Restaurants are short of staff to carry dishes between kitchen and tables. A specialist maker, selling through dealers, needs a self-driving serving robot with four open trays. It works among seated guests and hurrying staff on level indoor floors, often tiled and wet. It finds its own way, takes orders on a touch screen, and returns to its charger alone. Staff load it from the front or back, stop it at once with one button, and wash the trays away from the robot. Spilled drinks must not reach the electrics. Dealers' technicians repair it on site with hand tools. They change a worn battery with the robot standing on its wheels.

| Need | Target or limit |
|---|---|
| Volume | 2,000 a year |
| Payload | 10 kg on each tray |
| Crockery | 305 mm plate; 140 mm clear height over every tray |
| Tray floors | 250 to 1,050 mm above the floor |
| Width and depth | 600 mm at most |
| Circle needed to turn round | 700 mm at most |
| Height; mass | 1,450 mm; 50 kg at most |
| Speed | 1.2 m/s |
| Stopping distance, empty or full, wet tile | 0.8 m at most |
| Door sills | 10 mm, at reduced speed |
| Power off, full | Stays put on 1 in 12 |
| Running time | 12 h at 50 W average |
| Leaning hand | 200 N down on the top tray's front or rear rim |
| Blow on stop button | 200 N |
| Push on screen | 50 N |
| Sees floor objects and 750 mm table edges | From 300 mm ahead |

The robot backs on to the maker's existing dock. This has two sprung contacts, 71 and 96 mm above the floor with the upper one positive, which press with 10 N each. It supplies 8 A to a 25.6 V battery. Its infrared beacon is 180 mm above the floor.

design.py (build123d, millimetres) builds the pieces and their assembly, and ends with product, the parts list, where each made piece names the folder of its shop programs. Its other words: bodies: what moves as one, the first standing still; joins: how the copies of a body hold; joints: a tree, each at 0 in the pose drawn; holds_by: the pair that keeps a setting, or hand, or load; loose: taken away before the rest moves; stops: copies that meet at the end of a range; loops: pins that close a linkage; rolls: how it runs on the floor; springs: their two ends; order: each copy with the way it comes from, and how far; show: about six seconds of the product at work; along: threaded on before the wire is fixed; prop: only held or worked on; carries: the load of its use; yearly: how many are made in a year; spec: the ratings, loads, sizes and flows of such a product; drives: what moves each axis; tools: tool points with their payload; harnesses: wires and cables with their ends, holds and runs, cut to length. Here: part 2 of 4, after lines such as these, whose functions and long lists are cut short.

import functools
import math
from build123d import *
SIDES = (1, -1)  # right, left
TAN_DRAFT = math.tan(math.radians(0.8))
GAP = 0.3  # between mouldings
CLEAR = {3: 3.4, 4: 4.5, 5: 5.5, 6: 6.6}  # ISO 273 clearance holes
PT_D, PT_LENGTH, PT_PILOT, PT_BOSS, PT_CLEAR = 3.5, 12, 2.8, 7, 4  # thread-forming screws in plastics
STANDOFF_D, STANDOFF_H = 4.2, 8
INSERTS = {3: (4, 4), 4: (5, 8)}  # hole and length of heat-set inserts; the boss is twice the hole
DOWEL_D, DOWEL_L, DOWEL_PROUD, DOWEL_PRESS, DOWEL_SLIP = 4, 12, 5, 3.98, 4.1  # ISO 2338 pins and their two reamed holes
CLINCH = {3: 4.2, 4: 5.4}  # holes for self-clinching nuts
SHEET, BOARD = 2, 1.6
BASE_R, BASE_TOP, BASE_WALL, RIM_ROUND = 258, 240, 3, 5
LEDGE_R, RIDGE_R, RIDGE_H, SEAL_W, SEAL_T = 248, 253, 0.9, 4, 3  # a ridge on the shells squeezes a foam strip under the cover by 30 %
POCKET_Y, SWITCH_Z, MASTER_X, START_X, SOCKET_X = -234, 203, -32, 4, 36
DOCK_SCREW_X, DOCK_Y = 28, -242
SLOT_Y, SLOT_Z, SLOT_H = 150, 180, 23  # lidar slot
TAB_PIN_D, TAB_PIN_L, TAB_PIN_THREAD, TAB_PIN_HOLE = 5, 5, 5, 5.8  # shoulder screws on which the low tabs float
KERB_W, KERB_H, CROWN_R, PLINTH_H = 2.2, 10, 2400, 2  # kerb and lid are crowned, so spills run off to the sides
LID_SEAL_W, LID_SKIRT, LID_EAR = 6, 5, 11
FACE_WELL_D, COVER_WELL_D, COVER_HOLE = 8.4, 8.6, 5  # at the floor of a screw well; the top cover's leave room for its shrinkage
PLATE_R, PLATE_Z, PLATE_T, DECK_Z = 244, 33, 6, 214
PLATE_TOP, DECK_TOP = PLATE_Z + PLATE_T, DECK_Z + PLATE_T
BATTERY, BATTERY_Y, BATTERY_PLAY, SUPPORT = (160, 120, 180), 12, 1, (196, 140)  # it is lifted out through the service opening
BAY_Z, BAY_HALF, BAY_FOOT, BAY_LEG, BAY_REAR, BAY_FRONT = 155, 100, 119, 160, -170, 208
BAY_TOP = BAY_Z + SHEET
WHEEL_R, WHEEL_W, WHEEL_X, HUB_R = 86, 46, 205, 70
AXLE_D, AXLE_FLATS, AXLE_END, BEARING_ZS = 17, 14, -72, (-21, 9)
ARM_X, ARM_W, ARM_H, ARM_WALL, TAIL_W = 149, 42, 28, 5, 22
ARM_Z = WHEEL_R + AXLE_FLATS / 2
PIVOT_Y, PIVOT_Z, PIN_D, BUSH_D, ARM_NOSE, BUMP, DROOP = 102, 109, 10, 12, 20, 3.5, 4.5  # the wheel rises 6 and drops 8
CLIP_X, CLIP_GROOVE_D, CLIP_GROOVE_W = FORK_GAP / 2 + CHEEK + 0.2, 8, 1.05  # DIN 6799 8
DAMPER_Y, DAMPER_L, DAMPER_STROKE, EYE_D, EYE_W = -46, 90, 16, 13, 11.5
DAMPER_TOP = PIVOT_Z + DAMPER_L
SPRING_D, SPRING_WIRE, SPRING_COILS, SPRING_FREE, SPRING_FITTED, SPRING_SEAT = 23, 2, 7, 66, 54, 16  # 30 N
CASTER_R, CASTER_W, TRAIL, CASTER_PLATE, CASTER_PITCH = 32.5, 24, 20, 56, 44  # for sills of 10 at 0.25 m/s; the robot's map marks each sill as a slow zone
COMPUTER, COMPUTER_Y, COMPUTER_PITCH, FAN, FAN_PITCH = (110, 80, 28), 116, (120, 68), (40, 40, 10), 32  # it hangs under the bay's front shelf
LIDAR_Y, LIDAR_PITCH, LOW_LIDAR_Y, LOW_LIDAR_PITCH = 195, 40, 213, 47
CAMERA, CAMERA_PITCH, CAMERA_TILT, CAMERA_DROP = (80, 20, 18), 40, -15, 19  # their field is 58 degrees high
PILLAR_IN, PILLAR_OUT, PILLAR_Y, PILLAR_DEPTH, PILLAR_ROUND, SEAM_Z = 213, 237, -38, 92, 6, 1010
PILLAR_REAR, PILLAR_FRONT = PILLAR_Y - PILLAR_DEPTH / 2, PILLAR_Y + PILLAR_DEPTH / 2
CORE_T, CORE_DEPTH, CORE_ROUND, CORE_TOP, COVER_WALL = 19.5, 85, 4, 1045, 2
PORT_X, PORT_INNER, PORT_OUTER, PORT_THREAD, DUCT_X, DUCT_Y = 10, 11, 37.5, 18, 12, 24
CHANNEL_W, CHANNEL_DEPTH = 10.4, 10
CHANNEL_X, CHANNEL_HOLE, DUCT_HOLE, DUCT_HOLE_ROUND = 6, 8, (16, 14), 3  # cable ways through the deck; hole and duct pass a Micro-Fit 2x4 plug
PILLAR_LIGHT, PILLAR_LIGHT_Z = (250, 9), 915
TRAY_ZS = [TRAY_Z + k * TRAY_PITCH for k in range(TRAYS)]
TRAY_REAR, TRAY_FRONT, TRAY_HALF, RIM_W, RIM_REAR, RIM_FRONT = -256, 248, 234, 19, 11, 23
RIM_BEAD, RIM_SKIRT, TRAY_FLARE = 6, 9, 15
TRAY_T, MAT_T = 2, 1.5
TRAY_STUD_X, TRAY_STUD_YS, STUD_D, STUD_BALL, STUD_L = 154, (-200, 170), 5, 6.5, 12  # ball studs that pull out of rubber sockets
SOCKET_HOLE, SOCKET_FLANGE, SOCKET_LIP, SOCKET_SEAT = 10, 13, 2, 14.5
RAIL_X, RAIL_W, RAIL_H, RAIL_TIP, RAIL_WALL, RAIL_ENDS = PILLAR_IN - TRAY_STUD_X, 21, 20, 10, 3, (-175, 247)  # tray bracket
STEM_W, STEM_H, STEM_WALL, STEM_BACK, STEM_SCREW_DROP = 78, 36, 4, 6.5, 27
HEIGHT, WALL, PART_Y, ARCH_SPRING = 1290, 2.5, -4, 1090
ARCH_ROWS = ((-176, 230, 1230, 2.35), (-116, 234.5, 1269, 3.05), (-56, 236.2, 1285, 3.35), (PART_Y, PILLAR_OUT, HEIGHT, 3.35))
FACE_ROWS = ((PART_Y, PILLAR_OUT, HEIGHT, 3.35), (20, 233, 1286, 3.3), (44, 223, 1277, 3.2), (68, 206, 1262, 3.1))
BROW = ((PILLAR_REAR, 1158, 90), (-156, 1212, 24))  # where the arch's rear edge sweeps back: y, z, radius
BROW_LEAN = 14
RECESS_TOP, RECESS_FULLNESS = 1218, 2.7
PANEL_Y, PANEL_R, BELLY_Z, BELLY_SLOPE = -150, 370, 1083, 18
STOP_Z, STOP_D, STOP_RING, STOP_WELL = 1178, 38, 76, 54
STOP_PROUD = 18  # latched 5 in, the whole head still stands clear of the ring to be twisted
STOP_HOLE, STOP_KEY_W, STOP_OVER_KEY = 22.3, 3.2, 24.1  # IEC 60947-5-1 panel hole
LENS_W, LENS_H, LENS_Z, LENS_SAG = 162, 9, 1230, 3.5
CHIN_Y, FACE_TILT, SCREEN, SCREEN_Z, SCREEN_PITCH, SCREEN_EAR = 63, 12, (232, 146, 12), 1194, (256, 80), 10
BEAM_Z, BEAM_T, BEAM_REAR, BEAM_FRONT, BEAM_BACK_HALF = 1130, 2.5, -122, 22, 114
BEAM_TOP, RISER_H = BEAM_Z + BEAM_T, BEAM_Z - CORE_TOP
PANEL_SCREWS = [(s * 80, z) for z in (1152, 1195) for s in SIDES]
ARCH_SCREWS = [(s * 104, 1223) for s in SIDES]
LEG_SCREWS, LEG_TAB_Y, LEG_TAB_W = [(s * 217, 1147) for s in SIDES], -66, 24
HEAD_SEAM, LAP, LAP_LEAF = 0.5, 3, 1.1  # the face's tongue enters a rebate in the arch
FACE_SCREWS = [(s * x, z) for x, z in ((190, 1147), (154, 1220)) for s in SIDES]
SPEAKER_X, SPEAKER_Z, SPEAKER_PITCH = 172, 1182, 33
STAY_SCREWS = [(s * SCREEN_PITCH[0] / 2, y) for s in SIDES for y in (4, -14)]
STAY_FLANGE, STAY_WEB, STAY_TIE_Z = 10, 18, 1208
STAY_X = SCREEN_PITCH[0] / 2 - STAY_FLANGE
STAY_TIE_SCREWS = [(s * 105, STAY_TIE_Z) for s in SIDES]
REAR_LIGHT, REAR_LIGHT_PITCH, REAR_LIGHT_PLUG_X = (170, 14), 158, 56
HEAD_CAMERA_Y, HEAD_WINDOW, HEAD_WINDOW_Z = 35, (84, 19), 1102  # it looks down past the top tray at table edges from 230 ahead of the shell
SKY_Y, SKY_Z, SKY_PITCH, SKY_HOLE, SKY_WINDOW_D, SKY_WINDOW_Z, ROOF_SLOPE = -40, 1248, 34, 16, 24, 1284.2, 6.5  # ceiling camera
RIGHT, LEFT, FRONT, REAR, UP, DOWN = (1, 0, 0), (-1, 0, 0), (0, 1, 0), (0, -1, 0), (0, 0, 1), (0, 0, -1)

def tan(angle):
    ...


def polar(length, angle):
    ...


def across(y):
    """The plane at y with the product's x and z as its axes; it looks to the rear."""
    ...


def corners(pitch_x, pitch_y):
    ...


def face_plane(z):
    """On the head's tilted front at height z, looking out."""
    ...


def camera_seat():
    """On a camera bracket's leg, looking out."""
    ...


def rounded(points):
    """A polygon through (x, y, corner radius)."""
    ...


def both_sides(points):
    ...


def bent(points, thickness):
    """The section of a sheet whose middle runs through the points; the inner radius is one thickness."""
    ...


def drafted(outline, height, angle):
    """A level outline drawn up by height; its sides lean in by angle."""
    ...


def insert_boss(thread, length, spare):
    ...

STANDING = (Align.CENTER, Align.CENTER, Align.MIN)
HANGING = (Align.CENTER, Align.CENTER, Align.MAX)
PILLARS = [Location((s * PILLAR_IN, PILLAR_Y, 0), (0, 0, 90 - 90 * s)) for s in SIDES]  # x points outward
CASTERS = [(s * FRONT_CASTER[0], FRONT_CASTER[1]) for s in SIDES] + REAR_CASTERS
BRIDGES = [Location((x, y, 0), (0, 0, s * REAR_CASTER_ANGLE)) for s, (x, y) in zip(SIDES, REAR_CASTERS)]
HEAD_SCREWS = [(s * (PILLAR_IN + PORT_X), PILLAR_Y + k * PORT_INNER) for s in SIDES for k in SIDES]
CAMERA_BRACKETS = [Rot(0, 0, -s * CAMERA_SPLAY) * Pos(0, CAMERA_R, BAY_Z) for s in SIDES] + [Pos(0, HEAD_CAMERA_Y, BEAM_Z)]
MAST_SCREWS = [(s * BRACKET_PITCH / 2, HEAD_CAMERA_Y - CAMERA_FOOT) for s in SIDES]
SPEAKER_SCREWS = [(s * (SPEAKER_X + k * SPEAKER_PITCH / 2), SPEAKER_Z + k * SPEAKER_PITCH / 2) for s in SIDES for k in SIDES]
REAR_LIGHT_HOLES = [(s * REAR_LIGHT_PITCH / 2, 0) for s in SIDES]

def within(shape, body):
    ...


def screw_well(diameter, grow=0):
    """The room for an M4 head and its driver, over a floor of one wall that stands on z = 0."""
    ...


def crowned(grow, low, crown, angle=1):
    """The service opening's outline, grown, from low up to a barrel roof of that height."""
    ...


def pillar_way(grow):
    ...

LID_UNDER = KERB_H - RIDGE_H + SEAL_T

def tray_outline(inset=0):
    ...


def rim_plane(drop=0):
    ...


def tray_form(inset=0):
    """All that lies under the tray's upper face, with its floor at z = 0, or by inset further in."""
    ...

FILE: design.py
def make_tray():
    """One pressing without holes, with a beaded rim. It lifts off its brackets for washing."""
    with BuildPart() as p:
        add(tray_form())
        add(tray_form(TRAY_T), mode=Mode.SUBTRACT)
        with BuildPart(mode=Mode.SUBTRACT):
            with BuildSketch(Plane.XY.offset(-RIM_FRONT)):
                Circle(2 * BASE_R)
                add(tray_outline(RIM_BEAD), mode=Mode.SUBTRACT)
            extrude(amount=2 * RIM_FRONT)
            split(bisect_by=rim_plane(RIM_SKIRT), keep=Keep.BOTTOM)
    return p.part


def make_tray_mat():
    with BuildPart() as p:
        extrude(tray_outline(RIM_W + 3), amount=MAT_T)
    return p.part


TRAY_STUDS = [(s * TRAY_STUD_X, y) for s in SIDES for y in TRAY_STUD_YS]
RAIL_BOSSES = [(RAIL_X, y - PILLAR_Y) for y in TRAY_STUD_YS]
STEM_SEAT, STEM_SINK = STEM_BACK - 0.5, 11.2  # ISO 10642 M5 head
STEM_SCREWS = [(STEM_SEAT, s * DUCT_Y, STEM_SCREW_DROP) for s in SIDES]


def tray_bracket_outline():
    near, far, half = RAIL_X - RAIL_W / 2, RAIL_X + RAIL_W / 2, STEM_W / 2
    rear, front = RAIL_ENDS
    return rounded([(-2, -half, 0), (near, -half, 5), (near, rear, 8), (far, rear, 8), (far, front, 8), (near, front, 8), (near, half, 5), (-2, half, 0)])


@functools.cache
def tray_bracket_casting():
    """The right one, face down: a boxed stem from the pillar at x = 0 to a channel that runs the length of the tray"""
    near, half, bore, middle = RAIL_X - RAIL_W / 2, STEM_W / 2, RAIL_W / 2 - RAIL_WALL, 0.8 * STEM_W
    rear, front = RAIL_ENDS
    pockets = [(STEM_BACK, near, STEM_WALL - half, half - STEM_WALL),
               *[(RAIL_X - bore, RAIL_X + bore, *span) for span in ((rear + RAIL_WALL, -half), (STEM_WALL - half, half - STEM_WALL), (half, front - RAIL_WALL))]]
    with BuildPart() as p:
        add(drafted(tray_bracket_outline(), STEM_H, 1))
        for x0, x1, y0, y1 in pockets:
            add(drafted(Pos(0, 0, WALL) * rounded([(x0, y0, 4), (x1, y0, 4), (x1, y1, 4), (x0, y1, 4)]), STEM_H, -2), mode=Mode.SUBTRACT)
        with BuildSketch(Plane.XZ):
            Polygon((0, 0), (2 * RAIL_X, 0), (2 * RAIL_X, RAIL_H), (near - 6, RAIL_H), (STEM_BACK + 6, STEM_H), (0, STEM_H), align=None)
        extrude(amount=front + 1, both=True, mode=Mode.INTERSECT)
        for end in RAIL_ENDS:
            with BuildSketch(Plane.YZ):
                Polygon((math.copysign(middle, end), RAIL_H), (end, RAIL_TIP), (end, RAIL_H), align=None)
            extrude(amount=2 * RAIL_X, dir=RIGHT, mode=Mode.SUBTRACT)
        fillet(p.edges().filter_by_position(Axis.Z, WALL - 0.01, WALL + 0.01), 1)
        with BuildSketch(), Locations(RAIL_BOSSES):  # sunk seats for the rubber sockets
            RectangleRounded(RAIL_W - RAIL_WALL, RAIL_W + 2, 5)
        extrude(amount=SOCKET_LIP + WALL)
        fillet(p.edges(Select.NEW).filter_by(Axis.Y), 0.8)
        with Locations(RAIL_BOSSES):
            Cone(SOCKET_SEAT / 2, SOCKET_SEAT / 2 - 0.3, SOCKET_LIP, align=STANDING, mode=Mode.SUBTRACT)
            Hole(SOCKET_HOLE / 2)
    return p.part


def make_right_tray_bracket():
    with BuildPart() as p:
        add(tray_bracket_casting())
        with Locations([Plane(at, z_dir=RIGHT) for at in STEM_SCREWS]):
            CounterSinkHole(CLEAR[5] / 2, STEM_SINK / 2, STEM_BACK, 90)  # the cones centre the bracket, so the tray lies level
    return p.part


def make_left_tray_bracket():
    with BuildPart() as p:
        add(make_right_tray_bracket())
        mirror(about=Plane.XZ, mode=Mode.REPLACE)
    return p.part


# Head


def arch_section(y, half, top, fullness, foot):
    """Upright sides that turn into a superellipse."""
    side = [(half * c ** (2 / fullness), ARCH_SPRING + (top - ARCH_SPRING) * s ** (2 / fullness)) for c, s in (polar(1, a) for a in (0, 6, 18, 34, 50, 66, 80))]
    with BuildSketch(across(y)) as s:
        with BuildLine():
            Spline(*side, (0, top), *[(-x, z) for x, z in side[::-1]], tangents=[(0, 1), (0, -1)], tangent_scalars=(1, 1))
            Polyline((-half, ARCH_SPRING), (-half, foot), (half, foot), (half, ARCH_SPRING))
        make_face()
    return s.sketch


def head_loft(rows, inset, foot):
    with BuildPart() as p:
        loft([arch_section(y, half - inset, top - 1.1 * inset, fullness, foot) for y, half, top, fullness in rows])
    return p.part


def border(faces):
    """The edges round a patch of faces, without those at its foot."""
    edges = [e for f in faces for e in f.edges()]
    return [e for e in edges if sum(e.is_same(other) for other in edges) == 1 and e.center().Z > SEAM_Z + 1]


@functools.cache
def arch_body(inset=0):
    """The head behind its parting line, before the opening is cut."""
    (y0, z0, r0), (y1, z1, r1) = BROW
    with BuildPart() as p:
        add(head_loft(ARCH_ROWS, inset, SEAM_Z - inset))
        with BuildSketch(Plane.YZ):
            add(rounded([(y0, SEAM_Z - 30, 0), (30, SEAM_Z - 30, 0), (30, z1 + 100, 0), (y1 - 100 * tan(BROW_LEAN), z1 + 100, 0), (y1, z1, r1), (y0, z0, r0)]))
            if inset:
                offset(amount=-inset)
        extrude(amount=BASE_R, both=True, mode=Mode.INTERSECT)
        fillet(border(f for f in p.faces() if f.geom_type != GeomType.BSPLINE and f.normal_at().Y < -0.4), PILLAR_ROUND - 1 - inset)
    return p.part


@functools.cache
def arch_opening(grow=0):
    """The way through the arch; it widens to the rear by the draft."""
    with BuildPart() as p:
        loft([arch_section(y, PILLAR_IN + more, RECESS_TOP + more, RECESS_FULLNESS, SEAM_Z - 60)
              for y in (-200, PART_Y + 10) for more in [grow + (PART_Y - y) * TAN_DRAFT]])
    return p.part


def panel_body(inset=0):
    """All that lies in front of the bowed rear panel and above the sloping underside."""
    with BuildPart() as p:
        with Locations((0, PANEL_Y + PANEL_R, ARCH_SPRING)):
            Cylinder(PANEL_R - inset, 600, rotation=(0, 0, 90))
        split(bisect_by=Plane((0, PART_Y, BELLY_Z), z_dir=(0, *polar(1, 90 - BELLY_SLOPE))).offset(inset))
        split(bisect_by=across(PART_Y + 20))
        if inset < 4:
            fillet(p.edges().filter_by(GeomType.ELLIPSE), 4 - inset)
    return p.part


def arch_lining(grow):
    """The arch's inner wall reaches just past the rear panel, and ends over the pillar core."""
    with BuildPart() as p:
        add(arch_opening(grow))
        add(panel_body(2 * WALL), mode=Mode.SUBTRACT)
        with BuildSketch(Plane.YZ):
            rear, top = PILLAR_Y - CORE_DEPTH / 2 - GAP, CORE_TOP + 0.1
            Polygon((rear, SEAM_Z - 70), (30, SEAM_Z - 70), (30, top + (30 - rear) * TAN_DRAFT), (rear, top), align=None)
        extrude(amount=BASE_R, both=True, mode=Mode.SUBTRACT)
    return p.part


def lens_outline(grow=0, longer=0):
    half = LENS_W / 2 - LENS_H / 2
    radius = half**2 / (2 * LENS_SAG)
    angle = math.degrees((half + longer) / radius)
    with BuildSketch() as s:
        with BuildLine(mode=Mode.PRIVATE) as middle:
            CenterArc((0, LENS_Z - radius), radius, 90 - angle, 2 * angle)
        SlotArc(middle.wire(), LENS_H + 2 * grow)
    return s.sketch


def head_bosses(places, y=BEAM_REAR, thread=3):
    """Reach back from the crossbeam"""
    core = INSERTS[thread][0] / 2 - 0.1
    with BuildPart() as p:
        with Locations(across(y)), Locations(places):
            add(insert_boss(thread, 45, 1))
            Cone(core, core - 0.4, 45, align=STANDING, mode=Mode.SUBTRACT)
    return p.part


def lap_band(outer, inner, length):
    """Runs back from the head's parting line, between two depths under its skin"""
    y, half, top, fullness = FACE_ROWS[0]
    with BuildPart() as p:
        extrude(arch_section(y, half - outer, top - 1.1 * outer, fullness, SEAM_Z), amount=length, dir=REAR)
        extrude(arch_section(y, half - inner, top - 1.1 * inner, fullness, SEAM_Z - 1), amount=length, dir=REAR, mode=Mode.SUBTRACT)
    return p.part


def make_arch():
    with BuildPart() as room:
        add(arch_body(WALL))
        add(arch_lining(WALL), mode=Mode.SUBTRACT)
    with BuildPart() as p:
        add(arch_body())
        add(arch_opening(), mode=Mode.SUBTRACT)
        add(room.part, mode=Mode.SUBTRACT)
        split(bisect_by=across(PART_Y - HEAD_SEAM))
        add(lap_band(LAP_LEAF, 2 * WALL, LAP + HEAD_SEAM), mode=Mode.SUBTRACT)
        add(within(head_bosses(ARCH_SCREWS), arch_body(1)))
        add(within(head_bosses(LEG_SCREWS, LEG_TAB_Y, 4), arch_body(1)))
        add(lens_layer(0, 0, -1, WALL + 0.2), mode=Mode.SUBTRACT)
        with Locations((0, SKY_Y, SKY_WINDOW_Z)):  # for the ceiling camera
            Hole(SKY_HOLE / 2, 6)
    return p.part


def brow_plane(depth=0):
    """On the flat of the arch's rear edge that carries the light, looking in."""
    return Plane((0, *BROW[1][:2]), x_dir=RIGHT, z_dir=(0, *polar(1, BROW_LEAN))).offset(depth)


def lens_layer(grow, longer, outer, inner):
    with BuildPart() as p:
        extrude(across(PANEL_Y + 5) * lens_outline(grow, longer), amount=25, dir=REAR)
        split(bisect_by=brow_plane(outer))
        split(bisect_by=brow_plane(inner), keep=Keep.BOTTOM)
    return p.part


def make_rear_lens():
    with BuildPart() as p:
        add(lens_layer(-0.15, 0, 0, WALL + 0.5))
        add(lens_layer(-1.5, 10, WALL, WALL + 1.3))  # its ends are glued behind the wall
    return p.part


def stop_well(grow=0):
    """The funnel in which the stop button lies; the button's own collar closes its bottom."""
    with BuildPart() as p:
        with BuildSketch(Plane((0, PANEL_Y - 0.5, STOP_Z), z_dir=FRONT)):
            Circle(STOP_WELL / 2 + grow)
        extrude(amount=BEAM_REAR - PANEL_Y, taper=12)
    return p.part


def make_rear_panel():
    with BuildPart() as p:
        add(panel_body())
        add(panel_body(WALL), mode=Mode.SUBTRACT)
        add(arch_opening(-GAP), mode=Mode.INTERSECT)
        split(bisect_by=across(PART_Y - GAP))
        with BuildSketch(across(PANEL_Y - 0.5)):  # flat land for the ring
            with Locations((0, STOP_Z)):
                Circle(STOP_RING / 2 + 0.5)
        extrude(amount=-2.8)
        add(stop_well(2))
        add(stop_well(), mode=Mode.SUBTRACT)
        add(within(head_bosses(PANEL_SCREWS), panel_body(1)))
    return p.part


def face_notch(inset=0):
    """What lies under the chin: between the legs and in front of them."""
    inner, nose = PILLAR_IN + inset, PILLAR_FRONT - inset
    with BuildPart() as p:
        with BuildSketch(Plane.XY.offset(SEAM_Z - 60)):
            add(rounded(both_sides([(inner - 0.1, PART_Y - 5, 0), (inner + 0.25, nose, 3.5 - inset), (PILLAR_OUT - 5 - inset / 3, nose, 8 - inset),
                                    (BASE_R, nose - 20 - inset / 3, 0), (BASE_R, 90, 0)])))
        extrude(amount=160)
        split(bisect_by=Plane((0, PART_Y, BELLY_Z + inset), z_dir=(0, *polar(1, 93))), keep=Keep.BOTTOM)
    return p.part


@functools.cache
def face_body(inset=0):
    """The head in front of its parting line"""
    with BuildPart() as p:
        add(head_loft(FACE_ROWS, inset, SEAM_Z - inset))
        with BuildSketch(Plane.YZ):
            chin, top = face_plane(BELLY_Z + 6).origin, face_plane(HEIGHT + 30).origin
            add(rounded([(-30, SEAM_Z - 30, 0), (chin.Y, SEAM_Z - 30, 0), (chin.Y, chin.Z, 20), (top.Y, top.Z, 0), (-30, top.Z, 0)]))
            if inset:
                offset(amount=-inset)
        extrude(amount=BASE_R, both=True, mode=Mode.INTERSECT)
        fillet(border(f for f in p.faces() if f.geom_type != GeomType.BSPLINE and f.normal_at().Y > 0.9), 10 - inset)
        add(face_notch(inset), mode=Mode.SUBTRACT)
    return p.part


def core_relief():
    """Takes the inner wall off the face's legs where the pillar core stands in them."""
    with BuildPart() as p:
        with BuildSketch(across(PILLAR_Y + CORE_DEPTH / 2 + GAP)):
            with Locations((0, CORE_TOP + GAP)):
                Rectangle(2 * (PILLAR_IN + 6), 50, align=(Align.CENTER, Align.MAX))
        extrude(amount=12, taper=-1)
    return p.part


def face_wells(grow=0):
    with BuildPart() as p:
        with Locations([Plane((x, BEAM_FRONT, z), z_dir=FRONT) for x, z in FACE_SCREWS]):
            add(screw_well(FACE_WELL_D, grow))
    return p.part


def make_face_shell():
    """The bezel round the screen, with speaker slots and the depth camera's opening"""
    with BuildPart() as p:
        add(face_body())
        add(face_body(WALL), mode=Mode.SUBTRACT)
        add(core_relief(), mode=Mode.SUBTRACT)
        add(lap_band(LAP_LEAF + 0.15, WALL - 0.1, LAP))
        add(within(face_wells(WALL), face_body(1)))
        add(face_wells(), mode=Mode.SUBTRACT)
        with BuildSketch(across(CHIN_Y + 2)):
            with Locations((0, SCREEN_Z - GAP)):
                RectangleRounded(SCREEN[0] + 1, polar(SCREEN[1], FACE_TILT)[0] + 1.6, 6)
            with Locations((0, HEAD_WINDOW_Z)):
                RectangleRounded(*HEAD_WINDOW, 6)
            with Locations([(s * SPEAKER_X, SPEAKER_Z) for s in SIDES]), GridLocations(0, 6, 1, 6):
                SlotOverall(32, 2.5)
            with Locations(FACE_SCREWS):
                Circle(CLEAR[4] / 2)
        extrude(amount=CHIN_Y + 6 - BEAM_FRONT, mode=Mode.SUBTRACT)
    return p.part


def make_head_window():
    """Glued behind the depth camera's opening"""
    with BuildPart() as p:
        with BuildSketch():
            RectangleRounded(HEAD_WINDOW[0] + 12, HEAD_WINDOW[1] + 5, 3)
        extrude(amount=SHEET)
    return p.part


def make_sky_window():
    """Glued under the roof, over the ceiling camera"""
    with BuildPart() as p:
        Cylinder(SKY_WINDOW_D / 2, SHEET, align=STANDING)
    return p.part


def make_crossbeam():
    """Joins the pillars. Its back carries stop button, light and shells, two tabs the arch's legs, two ears speakers and face"""
    mid, rear, front, end = BEAM_Z + BEAM_T / 2, BEAM_REAR + BEAM_T / 2, BEAM_FRONT - BEAM_T / 2, PILLAR_IN + PORT_X + 8
    ear_in, ear_out, tab = 144, 200, LEG_TAB_Y + BEAM_T / 2
    with BuildPart() as p:
        with BuildSketch(Plane.XY.offset(BEAM_Z)):
            add(rounded(both_sides([(BEAM_BACK_HALF, BEAM_REAR + 9, 0), (ear_out, PILLAR_Y - 19, 6), (end, PILLAR_Y - 19, 3), (end, PILLAR_Y + 19, 3),
                                    (ear_out, PILLAR_Y + 19, 3), (ear_out, BEAM_FRONT - 9, 0)])))
        extrude(amount=BEAM_T)
        extrude(Plane.YZ * bent([(rear + 12, mid), (rear, mid), (rear, LENS_Z + 8)], BEAM_T), amount=BEAM_BACK_HALF, both=True)
        for s in SIDES:
            ear = bent([(front - 12, mid), (front, mid), (front, FACE_SCREWS[-1][1] + 8)], BEAM_T)
            extrude(Plane.YZ.offset(s * (ear_in + ear_out) / 2) * ear, amount=(ear_out - ear_in) / 2, both=True)
        for x, z in LEG_SCREWS:
            extrude(Plane.YZ.offset(x) * bent([(tab + 12, mid), (tab, mid), (tab, z + 8)], BEAM_T), amount=LEG_TAB_W / 2, both=True)
        with Locations(across(tab)), Locations(LEG_SCREWS):
            Hole(CLEAR[5] / 2, BEAM_T)
        chamfer([e for e in p.edges().filter_by(Axis.Y) if abs(e.center().X) > ear_out - 1 and e.center().Z > SPEAKER_Z], 20)
        with Locations([(x, y, mid) for x, y in HEAD_SCREWS]):
            Hole(CLEAR[6] / 2, BEAM_T)
        with Locations([(x, y, mid) for x, y in STAY_SCREWS]):
            Hole(CLINCH[4] / 2, BEAM_T)
        with Locations([(x, y, mid) for x, y in MAST_SCREWS]):
            Hole(CLEAR[4] / 2, BEAM_T)
        with BuildSketch(across(rear)):
            with Locations((0, STOP_Z)):
                Circle(STOP_HOLE / 2)
                Rectangle(STOP_KEY_W, STOP_OVER_KEY - STOP_HOLE / 2, align=(Align.CENTER, Align.MIN))
            with Locations(PANEL_SCREWS + ARCH_SCREWS):
                Circle(CLEAR[3] / 2)
            with Locations(STAY_TIE_SCREWS):
                Circle(CLINCH[4] / 2)
            with Locations([(x, LENS_Z) for x, _ in REAR_LIGHT_HOLES]):
                Circle(STANDOFF_D / 2)
            with Locations((REAR_LIGHT_PLUG_X, LENS_Z + 4)):
                RectangleRounded(22, 28, 3)
        extrude(amount=BEAM_T, both=True, mode=Mode.SUBTRACT)
        with BuildSketch(across(front)):
            with Locations([(s * SPEAKER_X, SPEAKER_Z) for s in SIDES]):
                Circle(18)
            with Locations(SPEAKER_SCREWS):
                Circle(STANDOFF_D / 2)
            with Locations(FACE_SCREWS):
                Circle(CLINCH[4] / 2)
        extrude(amount=BEAM_T, both=True, mode=Mode.SUBTRACT)
    return p.part


STAY_FACE = face_plane(SCREEN_Z).offset(-SCREEN_EAR)


def make_right_screen_stay():
    """A web on edge behind the screen: it stands on the crossbeam, and a strut ties its top to the crossbeam's back"""
    holes, back = SCREEN_PITCH[0] / 2, BEAM_REAR + BEAM_T
    web, tip, bend, half = STAY_X, holes + STAY_FLANGE, 3 * SHEET, STAY_WEB / 2
    heel, toe, top = STAY_SCREWS[1][1] - 8, STAY_SCREWS[0][1] + 14, STAY_FACE.origin.Z + SCREEN_PITCH[1] / 2 + 7

    def behind(z, depth, radius=0):
        at = STAY_FACE.offset(-depth).origin
        return at.Y - (z - at.Z) * tan(FACE_TILT), z, radius

    low, deep = BEAM_TOP + bend, bend + STAY_WEB
    outline = [(heel, low, 0), behind(low, bend), behind(top, bend), behind(top, deep - 6, 2), behind(STAY_TIE_Z + half, deep + 12, 6),
               (back + bend, STAY_TIE_Z + half, 0), (back + bend, STAY_TIE_Z - half, 0), behind(STAY_TIE_Z - half, deep, 6), behind(low + 22, deep, 6), (heel, low + 6, 2)]
    with BuildPart() as p:
        extrude(Plane.YZ.offset(web) * rounded(outline), amount=SHEET / 2, both=True)
        for face, reach, length in ((Plane((0, (heel + toe) / 2, BEAM_TOP), RIGHT, REAR), tip, toe - heel),
                                    (Plane(STAY_FACE.origin, RIGHT, -STAY_FACE.y_dir), tip, SCREEN_PITCH[1] + 14),
                                    (Plane((0, back, STAY_TIE_Z), RIGHT, UP), STAY_TIE_SCREWS[0][0] - 8, STAY_WEB)):
            extrude(face * bent([(web, bend + 1), (web, SHEET / 2), (reach, SHEET / 2)], SHEET), amount=length / 2, both=True)
        with Locations([(x, y, BEAM_TOP + SHEET) for x, y in STAY_SCREWS[:2]] + [across(back) * Pos(*STAY_TIE_SCREWS[0])]):
            Hole(CLEAR[4] / 2, 2 * SHEET)
        with Locations(STAY_FACE), Locations([(-holes, s * SCREEN_PITCH[1] / 2) for s in SIDES]):
            Hole(CLINCH[3] / 2, 2 * SHEET)
    return p.part


def make_left_screen_stay():
    with BuildPart() as p:
        add(make_right_screen_stay())
        mirror(about=Plane.YZ, mode=Mode.REPLACE)
    return p.part


def make_camera_mast():
    """Holds the ceiling camera under the roof"""
    foot, top, upright = BEAM_TOP + SHEET / 2, SKY_Z - SHEET / 2, SKY_Y + 22
    with BuildPart() as p:
        extrude(Plane.YZ * bent([(MAST_SCREWS[0][1] + 8, foot), (upright, foot), (upright, top), (SKY_Y - 14, top)], SHEET), amount=SKY_PITCH / 2 + 5, both=True)
        with Locations([(x, y, foot) for x, y in MAST_SCREWS]):
            Hole(CLEAR[4] / 2, SHEET)
        with Locations([(s * SKY_PITCH / 2, SKY_Y, top) for s in SIDES]):
            Hole(CLINCH[3] / 2, SHEET)
    return p.part


# Bought units


def ring(outer, inner, low, high):
    with BuildPart() as p:
        with BuildSketch(Plane.XY.offset(low)):
            Circle(outer / 2)
            if inner:
                Circle(inner / 2, mode=Mode.SUBTRACT)
        extrude(amount=high - low)
    return p.part


def make_hub_stator():
    """The hollow axle with its flats, and the wound stack of 27 slots; z points outboard."""
    with BuildPart() as p:
        add([ring(AXLE_D, 0, AXLE_END, 19), ring(22, 0, BEARING_ZS[0] + 10, BEARING_ZS[1]), ring(78, 0, -2, 2), ring(122, 76, -12, 12)])
        with PolarLocations(54, 27):
            Box(16, 3, 24, mode=Mode.SUBTRACT)
        add(ring(114, 90, -16, 16))
        with GridLocations(0, AXLE_FLATS + 4, 1, 2), Locations((0, 0, AXLE_END)):
            Box(AXLE_D, 4, 38, align=STANDING, mode=Mode.SUBTRACT)
        add(ring(8, 0, AXLE_END + 4, -8), mode=Mode.SUBTRACT)
    return p.part


def make_hub_drive():
    """The CAN drive and magnetic encoder inside the hub."""
    with BuildPart() as p:
        add(ring(72, 24, -7.6, -6))
        with PolarLocations(27, 6), Locations((0, 0, -4)):
            Box(10, 8, 4)
    return p.part


def make_hub_brake():
    """Magnet, springs and armature of the brake, on the stator's web. Without current the armature presses on the disc."""
    with BuildPart() as p:
        add([ring(74, 48, 2, 15), ring(72, 50, 15, 17.8)])
    return p.part


def make_brake_disc():
    return ring(74, 46, 18, 20)


def make_hub_rotor():
    with BuildPart() as p:
        add([ring(2 * HUB_R, 130, -19, 20), ring(2 * HUB_R, 0, 20, WHEEL_W / 2), ring(44, 35, BEARING_ZS[1], 20), ring(44, 30, 19, 20)])
        with PolarLocations(63.5, 30):
            Box(3.6, 11.5, 26)
    return p.part


def make_hub_cover():
    with BuildPart() as p:
        add([ring(2 * HUB_R, 35, -22, -19), ring(44, 35, -22, BEARING_ZS[0] + 10), ring(44, 30, -22, BEARING_ZS[0]), ring(44, AXLE_D + 0.4, -24, -22)])
    return p.part


def make_hub_tyre():
    with BuildPart() as p:
        Cylinder(WHEEL_R, WHEEL_W)
        fillet(p.edges().filter_by(GeomType.CIRCLE), 9)
        Hole(HUB_R)
    return p.part


def make_bearing_inner_ring():
    return ring(22.8, AXLE_D, 0, 10)  # 6003


def make_bearing_outer_ring():
    return ring(35, 23, 0, 10)  # 6003


CASTER_AXLE, CASTER_HINGE, CASTER_SWING = CASTER_R - ARM_Z, (38, -43), [-5, 2]  # from the empty robot's ride height the wheel rises 5 and drops 2
CASTER_SPRING_D, CASTER_SPRING_Y, CASTER_SPRING_ZS = 15, 17, (-39, -17)


def make_caster_plate():
    with BuildPart() as p:
        with BuildSketch():
            RectangleRounded(CASTER_PLATE, CASTER_PLATE, 5)
            with Locations(corners(CASTER_PITCH, CASTER_PITCH)):
                Circle(CLEAR[5] / 2, mode=Mode.SUBTRACT)
        extrude(amount=-3)
        add([ring(42, 0, -10, -3), ring(12, 0, -17, -10), ring(22, 0, -19, -16.1)])
    return p.part


def make_caster_fork():
    """The swivel head, with the spring's upper seat and the arm's hinge pin."""
    (y, z), cheek = CASTER_HINGE, CASTER_W / 2 + 3.6
    with BuildPart() as p:
        add(ring(44, 12.1, -16.05, -10.05))
        leg = rounded([(-10, -14, 0), (-10, -18, 0), (y - 4, z - 7, 4), (y + 7, z - 7, 5), (y + 7, z + 6, 4), (y - 10, -14, 0)])
        for s in SIDES:
            extrude(Plane.YZ.offset(s * cheek) * leg, amount=SHEET / 2, both=True)
        with Locations((0, CASTER_SPRING_Y, CASTER_SPRING_ZS[1])):
            Box(2 * cheek, CASTER_SPRING_D + 1, 3, align=STANDING)
        with Locations((0, y, z)):
            Cylinder(3, 2 * cheek + 3, rotation=(0, 90, 0))
    return p.part


def make_caster_arm():
    """Trails from the hinge pin to the wheel's axle, with the spring's lower seat."""
    (y, z), cheek = CASTER_HINGE, CASTER_W / 2 + 1.5
    with BuildPart() as p:
        with BuildSketch(*[Plane.YZ.offset(s * cheek) for s in SIDES]):
            SlotCenterPoint(((y - TRAIL) / 2, (z + CASTER_AXLE) / 2), (y, z), 14)
        extrude(amount=SHEET / 2, both=True)
        with Locations((0, CASTER_SPRING_Y, CASTER_SPRING_ZS[0])):
            Box(2 * cheek + SHEET, CASTER_SPRING_D + 1, 4, align=HANGING)
        with Locations((0, -TRAIL, CASTER_AXLE)):
            Cylinder(4, CASTER_W + 9, rotation=(0, 90, 0))
        with Locations(Plane.YZ * Pos(y, z)):
            Hole(3.03)
    return p.part


def make_caster_spring():
    return ring(CASTER_SPRING_D, 0, 0, CASTER_SPRING_ZS[1] - CASTER_SPRING_ZS[0])


def make_caster_wheel():
    with BuildPart() as p:
        Cylinder(CASTER_R, CASTER_W)
        fillet(p.edges().filter_by(GeomType.CIRCLE), 5)
        Cylinder(8, CASTER_W + 0.8)
        Hole(4.03)
    return p.part


DAMPER_D, DAMPER_BODY = 18, 54


def damper_eye():
    with BuildPart() as p:
        Cylinder(EYE_D / 2, EYE_W, rotation=(0, 90, 0))
        Cylinder(3.02, EYE_W, rotation=(0, 90, 0), mode=Mode.SUBTRACT)
    return p.part


def make_damper_body():
    """Hangs from its eye."""
    with BuildPart() as p:
        add([damper_eye(), ring(9, 0, -11, -4.5), ring(DAMPER_D, 0, -DAMPER_BODY, -11)])
        add([ring(14, 0, 4 - DAMPER_BODY, 9 + 2 * DAMPER_STROKE - DAMPER_BODY), ring(5.06, 0, -DAMPER_BODY, 4 - DAMPER_BODY)], mode=Mode.SUBTRACT)
    return p.part


def make_damper_rod():
    """Stands on its eye, with the spring's seat and the piston."""
    piston = DAMPER_L - DAMPER_BODY + 4 + DAMPER_STROKE
    with BuildPart() as p:
        add([damper_eye(), ring(9, 0, 4.5, SPRING_SEAT), ring(SPRING_D + 2, 0, SPRING_SEAT - 2, SPRING_SEAT), ring(DAMPER_D, 0, SPRING_SEAT, SPRING_SEAT + 3),
             ring(5, 0, SPRING_SEAT, piston), ring(13.94, 0, piston, piston + 5)])
    return p.part


def make_preload_nut():
    return ring(SPRING_D + 2, DAMPER_D, 0, 5)


def make_bush():
    with BuildPart() as p:
        add([ring(BUSH_D, PIN_D + 0.02, -ARM_WALL, 0), ring(18, PIN_D + 0.02, 0, 1)])
    return p.part


def make_buffer(diameter, height, stud):
    with BuildPart() as p:
        add([ring(diameter, 0, 0, height), ring(6, 0, -stud, 0)])
    return p.part


# A socket is its kind and the plane of its mouth, looking out, with x along its row of pins
MOUTHS = {"XT60": (16, 8.5, 8), "USB-A": (12.5, 5.1, 12), "USB-C": (8.4, 2.6, 6.5), "RJ45": (11.9, 10, 13), "JST XH 2": (7.4, 5.8, 5), "JST PH 2": (5.9, 4.6, 4.5),
          "JST GH 3": (5.1, 4.3, 3), "JST GH 4": (6.3, 4.3, 3), "JST VH 2": (8, 8.6, 7)}
PANEL_BOX = (190, 90, 24)
BATTERY_SOCKET = ("XT60", Plane((0, -BATTERY[1] / 2, BATTERY[2] - 10), RIGHT, REAR))
GAUGE_SOCKET = ("JST PH 2", Plane((-20, -BATTERY[1] / 2, BATTERY[2] - 10), RIGHT, REAR))
CAMERA_SOCKET = ("USB-C", Plane((0, 0, 0), RIGHT, DOWN))
LIDAR_SOCKET = ("JST GH 4", Plane((27, 0, -8), FRONT, RIGHT))
LOW_LIDAR_SOCKET = ("JST GH 4", Plane((0, -19, 7), RIGHT, REAR))
SKY_SOCKET = ("JST GH 4", Plane((-13, 0, 9), FRONT, LEFT))

COMPUTER_SOCKETS = {name: (kind, Plane((-s * COMPUTER[0] / 2, y, 12), FRONT, (-s, 0, 0))) for name, kind, s, y in (
    ("right camera", "USB-A", 1, 26), ("lidar", "JST GH 4", 1, 8), ("serial", "JST GH 3", 1, -2), ("supply", "JST XH 2", 1, -13),
    ("left camera", "USB-A", -1, 26), ("network", "RJ45", -1, -8), ("low lidar", "JST GH 4", -1, -28))}
PANEL_SOCKETS = {
    **{name: (kind, Plane((x, -15, -PANEL_BOX[2]), RIGHT, DOWN))
       for name, kind, x in (("supply", "JST VH 2", -75), ("network", "RJ45", 75), ("ceiling camera", "USB-C", 45))},
    **{f"{hand} speaker": ("JST PH 2", Plane((-s * PANEL_BOX[0] / 2, 10, -18), FRONT, (-s, 0, 0))) for s, hand in zip(SIDES, ("right", "left"))},
    "depth camera": ("USB-C", Plane((-65, -PANEL_BOX[1] / 2, -18), RIGHT, REAR))}


def mouths(*sockets):
    with BuildPart() as p:
        for kind, plane in sockets:
            width, high, depth = MOUTHS[kind]
            with Locations(plane):
                Box(width, high, depth, align=HANGING)
                Box(0.7 * width, 0.7, depth, align=HANGING, mode=Mode.SUBTRACT)  # the row of contacts
    return p.part


def make_battery():
    with BuildPart() as p:
        Box(*BATTERY, align=STANDING)
        fillet(p.edges(), 3)
        with Locations((0, 0, BATTERY[2])):
            Box(50, 90, 16, align=HANGING, mode=Mode.SUBTRACT)
            Box(14, 90, 3, align=HANGING)  # the strap by which it is lifted out
        add(mouths(BATTERY_SOCKET, GAUGE_SOCKET), mode=Mode.SUBTRACT)
    return p.part


def make_computer():
    """A finned case with a flange at each side; the fan sits on its fins."""
    with BuildPart() as p:
        Box(*COMPUTER, align=STANDING)
        Box(COMPUTER_PITCH[0] + 10, COMPUTER[1], 2.5, align=STANDING)
        with Locations([(x, 0, COMPUTER[2]) for x in range(-48, 49, 8) if abs(x) != FAN_PITCH / 2]):
            Box(5, COMPUTER[1], 16, mode=Mode.SUBTRACT)
        with Locations(corners(*COMPUTER_PITCH)):
            Hole(CLEAR[3] / 2)
        with Locations([(x, y, COMPUTER[2]) for x, y in corners(FAN_PITCH, FAN_PITCH)]):
            Hole(1.5, 7)
        add(mouths(*COMPUTER_SOCKETS.values()), mode=Mode.SUBTRACT)
    return p.part


def make_fan():
    with BuildPart() as p:
        with BuildSketch():
            RectangleRounded(*FAN[:2], 4)
            Circle(18.5, mode=Mode.SUBTRACT)
            Circle(10)
            with PolarLocations(14, 7):
                Rectangle(12, 2, rotation=25)
            with Locations(corners(FAN_PITCH, FAN_PITCH)):
                Circle(CLEAR[3] / 2, mode=Mode.SUBTRACT)
        extrude(amount=FAN[2])
    return p.part


def make_lidar():
    """Hangs under the deck, with its dome in the slot."""
    with BuildPart() as p:
        with BuildSketch():
            RectangleRounded(54, 54, 6)
        extrude(amount=-16)
        add(ring(44, 0, SLOT_Z - 8 - DECK_Z, -16))
        with Locations(corners(LIDAR_PITCH, LIDAR_PITCH)):
            Hole(1.5, 7)
        add(mouths(LIDAR_SOCKET), mode=Mode.SUBTRACT)
    return p.part


def make_low_lidar():
    with BuildPart() as p:
        Box(38, 38, 20, align=STANDING)
        with BuildSketch():
            SlotCenterToCenter(LOW_LIDAR_PITCH, 8)
        extrude(amount=2)
        add(ring(35, 0, 20, 34))
        with GridLocations(LOW_LIDAR_PITCH, 0, 2, 1):
            Hole(CLEAR[3] / 2)
        add(mouths(LOW_LIDAR_SOCKET), mode=Mode.SUBTRACT)
    return p.part


def make_depth_camera():
    with BuildPart() as p:
        with BuildSketch():
            RectangleRounded(*CAMERA[:2], 3)
        extrude(amount=CAMERA[2])
        with Locations((0, 0, CAMERA[2])), GridLocations(22, 0, 3, 1):
            Hole(4.5, 1.5)
        with GridLocations(CAMERA_PITCH, 0, 2, 1):
            Hole(1.5, 5)
        add(mouths(CAMERA_SOCKET), mode=Mode.SUBTRACT)
    return p.part


def make_ceiling_camera():
    with BuildPart() as p:
        Box(SKY_PITCH + 8, 26, 2, align=STANDING)
        Box(26, 26, 14, align=STANDING)
        add(ring(14, 0, 14, 31))
        with GridLocations(SKY_PITCH, 0, 2, 1):
            Hole(CLEAR[3] / 2)
        add(mouths(SKY_SOCKET), mode=Mode.SUBTRACT)
    return p.part


def make_touch_panel():
    """Its glass lies at z = 0; the computer, radio and amplifier are in the hump behind."""
    with BuildPart() as p:
        with BuildSketch():
            RectangleRounded(*SCREEN[:2], 6)
        extrude(amount=-SCREEN[2])
        with BuildSketch(Plane.XY.offset(-SCREEN_EAR)):
            with GridLocations(0, SCREEN_PITCH[1], 1, 2):
                SlotCenterToCenter(SCREEN_PITCH[0], 12)
            with Locations(corners(*SCREEN_PITCH)):
                Circle(CLEAR[3] / 2, mode=Mode.SUBTRACT)
        extrude(amount=2)
        Box(*PANEL_BOX, align=HANGING)
        add(mouths(*PANEL_SOCKETS.values()), mode=Mode.SUBTRACT)
    return p.part


def make_speaker():
    with BuildPart() as p:
        with BuildSketch():
            RectangleRounded(41, 41, 4)
            with Locations(corners(SPEAKER_PITCH, SPEAKER_PITCH)):
                Circle(CLEAR[3] / 2, mode=Mode.SUBTRACT)
        extrude(amount=2)
        add(ring(32, 0, -20, 0))
        with Locations((0, 0, 2)):
            Cone(6, 16, 6, align=HANGING, mode=Mode.SUBTRACT)
    return p.part


STOP_BLOCK = 42


def make_stop_button():
    """The mushroom head; its collar bears on the crossbeam at z = 0."""
    high = BEAM_REAR - PANEL_Y + STOP_PROUD
    with BuildPart() as p:
        add(ring(STOP_D, 0, high - 12, high))
        fillet(p.edges().sort_by(Axis.Z)[-1], 5)
        add([ring(20, 0, 8, high - 12), ring(STOP_D + 2, 0, 0, 8), ring(22, 0, -14, 0)])
        Box(STOP_KEY_W - 0.3, STOP_OVER_KEY - STOP_HOLE / 2 - 0.3, 2, align=(Align.CENTER, Align.MIN, Align.MAX))
    return p.part


def make_stop_contacts():
    """The nut and the block with two normally closed channels."""
    with BuildPart() as p:
        add(ring(30, 22, 0, 12))
        with Locations((0, 0, 12)):
            Box(30, 30, STOP_BLOCK - 12, align=STANDING)
    return p.part


def make_stop_ring():
    return ring(STOP_RING, STOP_WELL + 2, 0, 0.5)


def make_master_switch():
    with BuildPart() as p:
        Box(31, 14, 2, align=STANDING)
        Box(28, 11, 20, align=HANGING)
        extrude(Plane.XZ * rounded([(-11, 2, 0), (11, 2, 0), (11, 7, 0), (0, 4, 0), (-11, 3, 0)]), amount=4.5, both=True)
        extrude(Plane.XZ * rounded(both_sides([(14, -10, 0), (14.6, -BASE_WALL - 0.15, 0)])), amount=3, both=True)
    return p.part


def make_start_button():
    with BuildPart() as p:
        add([ring(14, 0, 0, 1.5), ring(9, 0, 1.5, 3), ring(12, 0, -18, 0)])
    return p.part


def make_charge_socket():
    with BuildPart() as p:
        add([ring(19, 13, 0, 2), ring(15, 13, 2, 7), ring(16, 0, -12, 0)])
    return p.part


def make_dock_sensor():
    with BuildPart() as p:
        with BuildSketch():
            SlotCenterToCenter(2 * DOCK_SCREW_X, 10)
        extrude(amount=WALL)
        Box(42, 10, 16)
        with GridLocations(2 * DOCK_SCREW_X, 0, 2, 1):
            Hole(PT_CLEAR / 2)
    return p.part


def make_magnet():
    return ring(6, 0, 0, 3)


GROMMET_OVERSIZE = 0.7


def make_grommet(hole):
    with BuildPart() as p:
        add([ring(hole + GROMMET_OVERSIZE, hole - 2, 0, PLATE_T - 0.5), ring(hole + 2, hole - 2, -1.5, 0)])
        fillet(p.edges().group_by(Axis.Z)[0].sort_by(SortBy.RADIUS)[0], 1.2)
    return p.part


def make_duct_grommet():
    """Slit, so that it goes round the cable after the plug has passed the deck."""
    with BuildPart() as p:
        for grow, low, high, mode in ((GROMMET_OVERSIZE / 2, 0, PLATE_T - 0.5, Mode.ADD), (1, -1.5, 0, Mode.ADD), (-1.5, -1.5, PLATE_T, Mode.SUBTRACT)):
            with BuildSketch(Plane.XY.offset(low)):
                RectangleRounded(DUCT_HOLE[0] + 2 * grow, DUCT_HOLE[1] + 2 * grow, DUCT_HOLE_ROUND + grow)
            extrude(amount=high - low, mode=mode)
        fillet(p.faces().sort_by(Axis.Z)[0].inner_wires()[0].edges(), 1.2)
        Box(DUCT_HOLE[0], 0.2, 2 * PLATE_T, align=(Align.MIN, Align.CENTER, Align.CENTER), mode=Mode.SUBTRACT)
    return p.part


def make_tray_socket():
    with BuildPart() as p:
        add([ring(SOCKET_FLANGE, STUD_D, 0, SOCKET_LIP), ring(SOCKET_HOLE + 0.4, STUD_D, SOCKET_LIP, SOCKET_LIP + WALL),
             ring(SOCKET_FLANGE, STUD_D, SOCKET_LIP + WALL, 2 * SOCKET_LIP + WALL)])
        chamfer(p.edges().group_by(Axis.Z)[0].sort_by(SortBy.RADIUS)[0], 1.8)
    return p.part


def make_tray_stud():
    with BuildPart() as p:
        add([ring(STUD_D + 1.5, 0, -0.8, 0), ring(STUD_D, 0, STUD_BALL / 2 - STUD_L, 0)])
        with Locations((0, 0, STUD_BALL / 2 - STUD_L)):
            Sphere(STUD_BALL / 2)
    return p.part


def make_well_plug():
    """Shuts a screw well of the top cover."""
    with BuildPart() as p:
        add([ring(9.6, 6, -5, 0), ring(11, 0, 0, 1)])
        fillet(p.edges().sort_by(Axis.Z)[-1], 0.8)
    return p.part


def make_cover_seal():
    return ring(2 * RIDGE_R + SEAL_W, 2 * RIDGE_R - SEAL_W, -SEAL_T, 0)


def make_lid_seal():
    with BuildPart() as p:
        add(crowned((KERB_W + LID_SEAL_W) / 2, 0, LID_UNDER))
        add([crowned((KERB_W - LID_SEAL_W) / 2, -1, LID_UNDER + 1), crowned(LID_SEAL_W, -1, LID_UNDER - SEAL_T)], mode=Mode.SUBTRACT)
    return p.part


def make_pillar_seal():
    with BuildPart() as p:
        extrude(pillar_way(SEAL_T), amount=-SEAL_W)
        extrude(pillar_way(0), amount=-SEAL_W, mode=Mode.SUBTRACT)
    return p.part


MOUNT_H = 4.5


def make_tie_mount():
    with BuildPart() as p:
        Box(13, 13, 1.2, align=STANDING)
        Box(5, 9, MOUNT_H, align=STANDING)
        with Locations((0, 0, 1.2)):
            Box(5, 5, 2, align=STANDING, mode=Mode.SUBTRACT)
    return p.part


def make_plate():
    with BuildPart() as p:
        with BuildSketch(Plane.XZ):
            add(rounded([(0, 0, 0), (112, 0, 30), (153, 15, 1.5), (152, 19, 1.5), (111, 4, 30), (0, 4, 0)]))
        revolve()
    return p.part


# Standard parts


def make_screw(diameter, length, head_d, head_h, socket, dome=0.4):
    with BuildPart() as p:
        add([ring(head_d, 0, 0, head_h), ring(diameter, 0, -length, 0)])
        chamfer(p.edges().sort_by(Axis.Z)[-1], dome)
        chamfer(p.edges().sort_by(Axis.Z)[0], diameter / 9)
        with BuildSketch(Plane.XY.offset(head_h)):
            RegularPolygon(socket / 2, 6, major_radius=False)
        extrude(amount=-head_h / 2, mode=Mode.SUBTRACT)
    return p.part


def make_cap_screw(diameter, length):
    head, socket = {3: (5.5, 2.5), 5: (8.5, 4), 6: (10, 5)}[diameter]  # ISO 4762
    return make_screw(diameter, length, head, diameter, socket)


def make_button_screw(diameter, length):
    head, high, socket = {3: (5.7, 1.65, 2), 4: (7.6, 2.2, 2.5), 5: (9.5, 2.75, 3)}[diameter]  # ISO 7380
    return make_screw(diameter, length, head, high, socket, 0.75 * high)


def make_flanged_screw(length):
    with BuildPart() as p:
        add([make_button_screw(4, length), ring(9.4, 0, 0, 0.8)])  # ISO 7380-2 M4
    return p.part


def make_countersunk_screw(length):
    with BuildPart() as p:  # ISO 10642 M5
        Cylinder(2.5, length, align=HANGING)
        chamfer(p.edges().sort_by(Axis.Z)[0], 0.5)
        Cone(2.5, STEM_SINK / 2, STEM_SINK / 2 - 2.5, align=HANGING)
        with BuildSketch():
            RegularPolygon(1.5, 6, major_radius=False)
        extrude(amount=-1.9, mode=Mode.SUBTRACT)
    return p.part


def make_nut(diameter, flats, high):
    with BuildPart() as p:
        with BuildSketch():
            RegularPolygon(flats / 2, 6, major_radius=False)
            Circle(diameter / 2, mode=Mode.SUBTRACT)
        extrude(amount=high)
    return p.part


def make_lock_nut():
    with BuildPart() as p:
        add([make_nut(5, 8, 4.7), ring(7.2, 5, 4.7, 6.2)])  # ISO 7040 M5
    return p.part


SHOULDER = 25


def make_shoulder_screw():
    with BuildPart() as p:
        add([make_screw(5, SHOULDER + 9.5, 10, 4.5, 3), ring(5.96, 0, -SHOULDER, 0)])
    return p.part


def make_tab_screw():
    with BuildPart() as p:
        add([make_screw(4, TAB_PIN_L + TAB_PIN_THREAD, 9, 2.5, 2.5), ring(TAB_PIN_D, 0, -TAB_PIN_L, 0)])
    return p.part


def make_clinch_nut(diameter):
    body, high = {3: (6.3, 1.5), 4: (7.9, 2)}[diameter]
    with BuildPart() as p:
        add([ring(body, diameter, 0, high), ring(CLINCH[diameter], diameter, -0.9, 0)])
    return p.part


def make_standoff():
    return ring(STANDOFF_D, 3, 0, STANDOFF_H)


def make_insert(diameter):
    hole, length = INSERTS[diameter]
    return ring(hole, diameter, -length, 0)


def make_dowel():
    with BuildPart() as p:
        Cylinder(DOWEL_D / 2, DOWEL_L, align=STANDING)
        chamfer(p.edges().filter_by(GeomType.CIRCLE), 0.4)
    return p.part


def make_clip():
    with BuildPart() as p:
        add(ring(16, CLIP_GROOVE_D, 0, 1))
        Box(10, 6.5, 4, align=(Align.MIN, Align.CENTER, Align.CENTER), mode=Mode.SUBTRACT)
    return p.part


# Where the copies stand; of a pair, the right one comes first


def facing(point, way):
    return Plane(point, z_dir=way).location


def level(points, z, way=UP):
    return [facing((x, y, z), way) for x, y in points]


def upright(points, y, way=FRONT):
    return [Plane((x, y, z), x_dir=RIGHT, z_dir=way).location for x, z in points]


HUBS = [Plane((s * WHEEL_X, 0, WHEEL_R), x_dir=FRONT, z_dir=(s, 0, 0)).location for s in SIDES]
BEARINGS = [hub * Pos(0, 0, z) for hub in HUBS for z in BEARING_ZS]
CASTER_SEATS = [Pos(*c) for c in CASTERS[:2]] + BRIDGES
CASTER_SCREWS = [place * Pos(x, y) for place in CASTER_SEATS for x, y in corners(CASTER_PITCH, CASTER_PITCH)]
EYES = [facing((s * (ARM_X + SHOULDER / 2), DAMPER_Y, z), (s, 0, 0)) for s in SIDES for z in (PIVOT_Z, DAMPER_TOP)]
CAMERAS = [bracket * camera_seat().location for bracket in CAMERA_BRACKETS]
TRAY_BRACKETS = [Pos(0, 0, z - TRAY_T) * pillar * Rot(0, 180, 0) for z in TRAY_ZS for pillar in PILLARS]
PILLAR_LIGHTS = [pillar * Plane((CHANNEL_DEPTH, 0, PILLAR_LIGHT_Z), x_dir=UP, z_dir=LEFT).location for pillar in PILLARS]
SCREEN_PLACE, SKY_PLACE, COMPUTER_PLACE = face_plane(SCREEN_Z).location, Pos(0, SKY_Y, SKY_Z), Pos(0, COMPUTER_Y, BAY_Z) * Rot(0, 180, 0)
LIDAR_PLACE, LOW_LIDAR_PLACE, BATTERY_PLACE = Pos(0, LIDAR_Y, DECK_Z), Pos(0, LOW_LIDAR_Y, PLATE_TOP), Pos(0, BATTERY_Y, PLATE_Z)
BEAM_BACK, EAR_BACK = BEAM_REAR + BEAM_T, BEAM_FRONT - BEAM_T
REAR_LIGHT_Y, SPEAKER_Y = BEAM_BACK - STANDOFF_H, EAR_BACK + STANDOFF_H
FAN_Z, POCKET_BACK = BAY_Z - COMPUTER[2] - FAN[2], POCKET_Y + BASE_WALL
PLATE_AT = (22, 15)


# Wiring
#
# VBAT       25.6 V, 20 A   battery straight to the power board's fuses; dock and charge socket each feed it 8 A through an ideal diode, awake or not
# VMOTOR     25.6 V, 16 A   30 A fuse, two stop relays in series, then a 15 A fuse for each hub drive, which takes 8 A, and 20 A for a second
# BRAKE      25.6 V, 0.35 A holds both brakes off, 1.8 A for 0.2 s lifts them, behind a 0.75 A resettable fuse; the master switch's third position feeds it alone, to push the robot
# VLOGIC     25.6 V, 3 A    5 A fuse and master switch to three converters; start button or dock wakes them, the control board keeps them on or shuts them off
# +12V       1.9 A of 3     computer, relay coils, rear light; pillar lights behind a 0.75 A fuse
# +12V_HEAD  2.9 A of 5     touch panel, at full volume
# +5V        0.4 A of 0.75  control board, fan, dock sensor
# The computer feeds and reads both lidars and two depth cameras, the touch panel the ceiling camera and the third depth camera.
# The control board commands the hub drives and reads the battery's gauge over CAN, which ends in 120 ohm on each board, and switches lights and fan.
# At each start it watches VMOTOR to find a welded relay, then charges the drives through 15 ohm (2 A at most) before the first stop relay closes.
# Either channel of the stop button cuts both drives and drops both brakes. The charger's plug ties PILOT to GND, which holds the second stop relay open.

CAN_NETS = ["CANH", "CANL"]
HEAD_NETS = ["+12V_HEAD", "+12V", "+12V", "+12V", "GND", "STOP_A", "STOP_B", "TAIL"]
LINK_NETS = ["+12V", "+5V", "GND", "SLEEP", *CAN_NETS, "ENABLE_A", "ENABLE_B", "SENSE_A", "SENSE_B", "PRECHARGE", "BRAKE_OFF", "MOTOR_SENSE", "PILOT",
             "DOCK_SENSE", "START", "TAIL_ON", "DOCK_IR"]
LINK_COLOURS = ["yellow", "red", "black", "grey", "white", "blue", *["grey"] * 12]
HANDS = list(zip(range(2), SIDES, ("right", "left")))
BAY_ON, DECK_ON, SHELLS_ON, HEAD_ON, BATTERY_IN = "Bay screw-1", "Damper nut-4", "Low shell screw-1", "Head screw-1", "Bar screw-1"
SHELL_ON_BENCH = "Charge socket nut-1"  # the rear shell gets its leads before it goes on; only their plugs are left for the open deck
TIED_AFTER = {"Crossbeam-1": HEAD_ON, "Battery bay-1": BAY_ON}
DUCT, LIGHT_WAY, BAY_STRIP = PILLAR_IN + DUCT_X, PILLAR_IN + CHANNEL_X, BAY_HALF - 11
HUB_LEADS = [(0, -1.9), (0, 1.9), (-3, -0.7), (-3, 0.7), (3, -0.7), (3, 0.7)]  # y and z in the hollow axle

MOUNTS = {  # host, place, the way it looks, the way the bundle runs
    "dock": ("Rear shell-1", (64, POCKET_BACK, 196), FRONT, UP),
    **{f"{run} {end}": ("Battery bay-1", (s * BAY_STRIP, y, BAY_TOP), UP, FRONT) for run, s in zip(("computer", "link"), SIDES) for end, y in (("rear", -15), ("front", 55))},
    "serial": ("Battery bay-1", (80, 116, BAY_TOP), UP, RIGHT),
    "fan": ("Battery bay-1", (-80, 126, BAY_TOP), UP, RIGHT),
    **{f"{hand} motor": ("Battery bay-1", (s * (BAY_HALF + SHEET / 2), -52, 140), (s, 0, 0), UP) for _, s, hand in HANDS},
    **{f"{hand} camera": ("Battery bay-1", (s * 82, 176, BAY_Z), DOWN, (s, 0, 0)) for _, s, hand in HANDS},
    **{f"{hand} light": ("Deck-1", (s * 192, PILLAR_Y, DECK_Z), DOWN, (s, 0, 0)) for _, s, hand in HANDS},
    **{f"{hand} light middle": ("Deck-1", (s * 170, 10, DECK_Z), DOWN, REAR) for _, s, hand in HANDS},
    **{f"{hand} light inboard": ("Deck-1", (s * 144, 100, DECK_Z), DOWN, (s, 0, 0)) for _, s, hand in HANDS},
    "lidar": ("Deck-1", (70, 160, DECK_Z), DOWN, REAR),
    "low lidar": ("Bottom plate-1", (0, 125, PLATE_TOP), UP, REAR),
    "low lidar upper": ("Battery bay-1", (SHEET / 2 - BAY_HALF, 83, 92), RIGHT, UP),
    "head foot": ("Deck-1", (165, -84, DECK_Z), DOWN, RIGHT),
    "head": ("Crossbeam-1", (160, -60, BEAM_TOP), UP, LEFT),
    "network foot": ("Deck-1", (-188, 72, DECK_Z), DOWN, (-1, -1, 0)),
    "network": ("Crossbeam-1", (-140, -42, BEAM_TOP), UP, RIGHT),
    "head camera": ("Crossbeam-1", (32, -28, BEAM_Z), DOWN, RIGHT),
}
MOUNT_PLACES = [Plane(at, x_dir=Vector(along).cross(Vector(way)), z_dir=way).location for _, at, way, along in MOUNTS.values()]


def harness(name, after, ends, runs, bundle=2, breakouts=(), **conductors):
    """bundle: its diameter at the ties; a breakout is a name, a place and a direction."""
    named = [stop for run in runs for stop in (run["via"] if isinstance(run, dict) else run)]
    holds = {tie: {"tie": f"Tie mount-{k + 1}", "at": tuple(Vector(at) + Vector(way) * (MOUNT_H + bundle / 2)), "along": along,
                   **({"after": TIED_AFTER[host]} if host in TIED_AFTER else {})}
             for k, (tie, (host, at, way, along)) in enumerate(MOUNTS.items()) if tie in named}
    holds.update({fork: {"at": at, "along": along} for fork, at, along in breakouts})
    return {"name": name, "after": after, "ends": ends, "holds": holds, "runs": runs, **conductors}


def header(board, reference, **more):
    return {"board": f"{board} board-1", "ref": reference, **more}


def terminal(on, by, at, out, **more):
    return {"on": on, "by": by, "at": at, "out": out, **more}


def plug(on, place, socket, **more):
    kind, mouth = socket[0], Plane(place * socket[1].location)
    return terminal(on, kind, tuple(mouth.origin), tuple(mouth.z_dir), row=tuple(mouth.x_dir), **more)


def computer(socket, **more):
    return plug("Computer-1", COMPUTER_PLACE, COMPUTER_SOCKETS[socket], **more)


def panel(socket, **more):
    return plug("Touch panel-1", SCREEN_PLACE, PANEL_SOCKETS[socket], **more)


def pin_to_pin(*wires):
    return [[net, f"a.{k + 1}", f"b.{k + 1}", size, amps] for k, (net, size, amps) in enumerate(wires)]


def braided(*via):
    return {"via": via, "cover": "braid"}


def twisted(*via):
    return {"via": via, "cover": "twisted"}


USB = [{"kind": "USB cable", "d": 3.5, "from": "a", "to": "b", "amps": 0.4}]
LIDAR_WIRES = pin_to_pin(("LIDAR5V", "AWG28 red", 0.4), ("GND", "AWG28 black", 0.4), ("SCAN", "AWG28 white", 0.01), ("SPEED", "AWG28 green", 0.01))

HARNESSES = [
    harness("Battery", BATTERY_IN,  # plugged in last, so that nothing is live while the robot is built
            {"a": plug("Battery-1", BATTERY_PLACE, BATTERY_SOCKET), "b": header("Power", "J1")}, [["a", 140, (-12, -128, 222), "b"]],
            wires=pin_to_pin(("GND", "AWG12 silicone black", 20), ("VBAT", "AWG12 silicone red", 20))),
    harness("Battery gauge", BATTERY_IN, {"a": plug("Battery-1", BATTERY_PLACE, GAUGE_SOCKET), "b": header("Power", "J12")}, [twisted("a", 140, (-34, -130, 204), "b")],
            wires=pin_to_pin(("CANH", "AWG26 white", 0.05), ("CANL", "AWG26 blue", 0.05))),
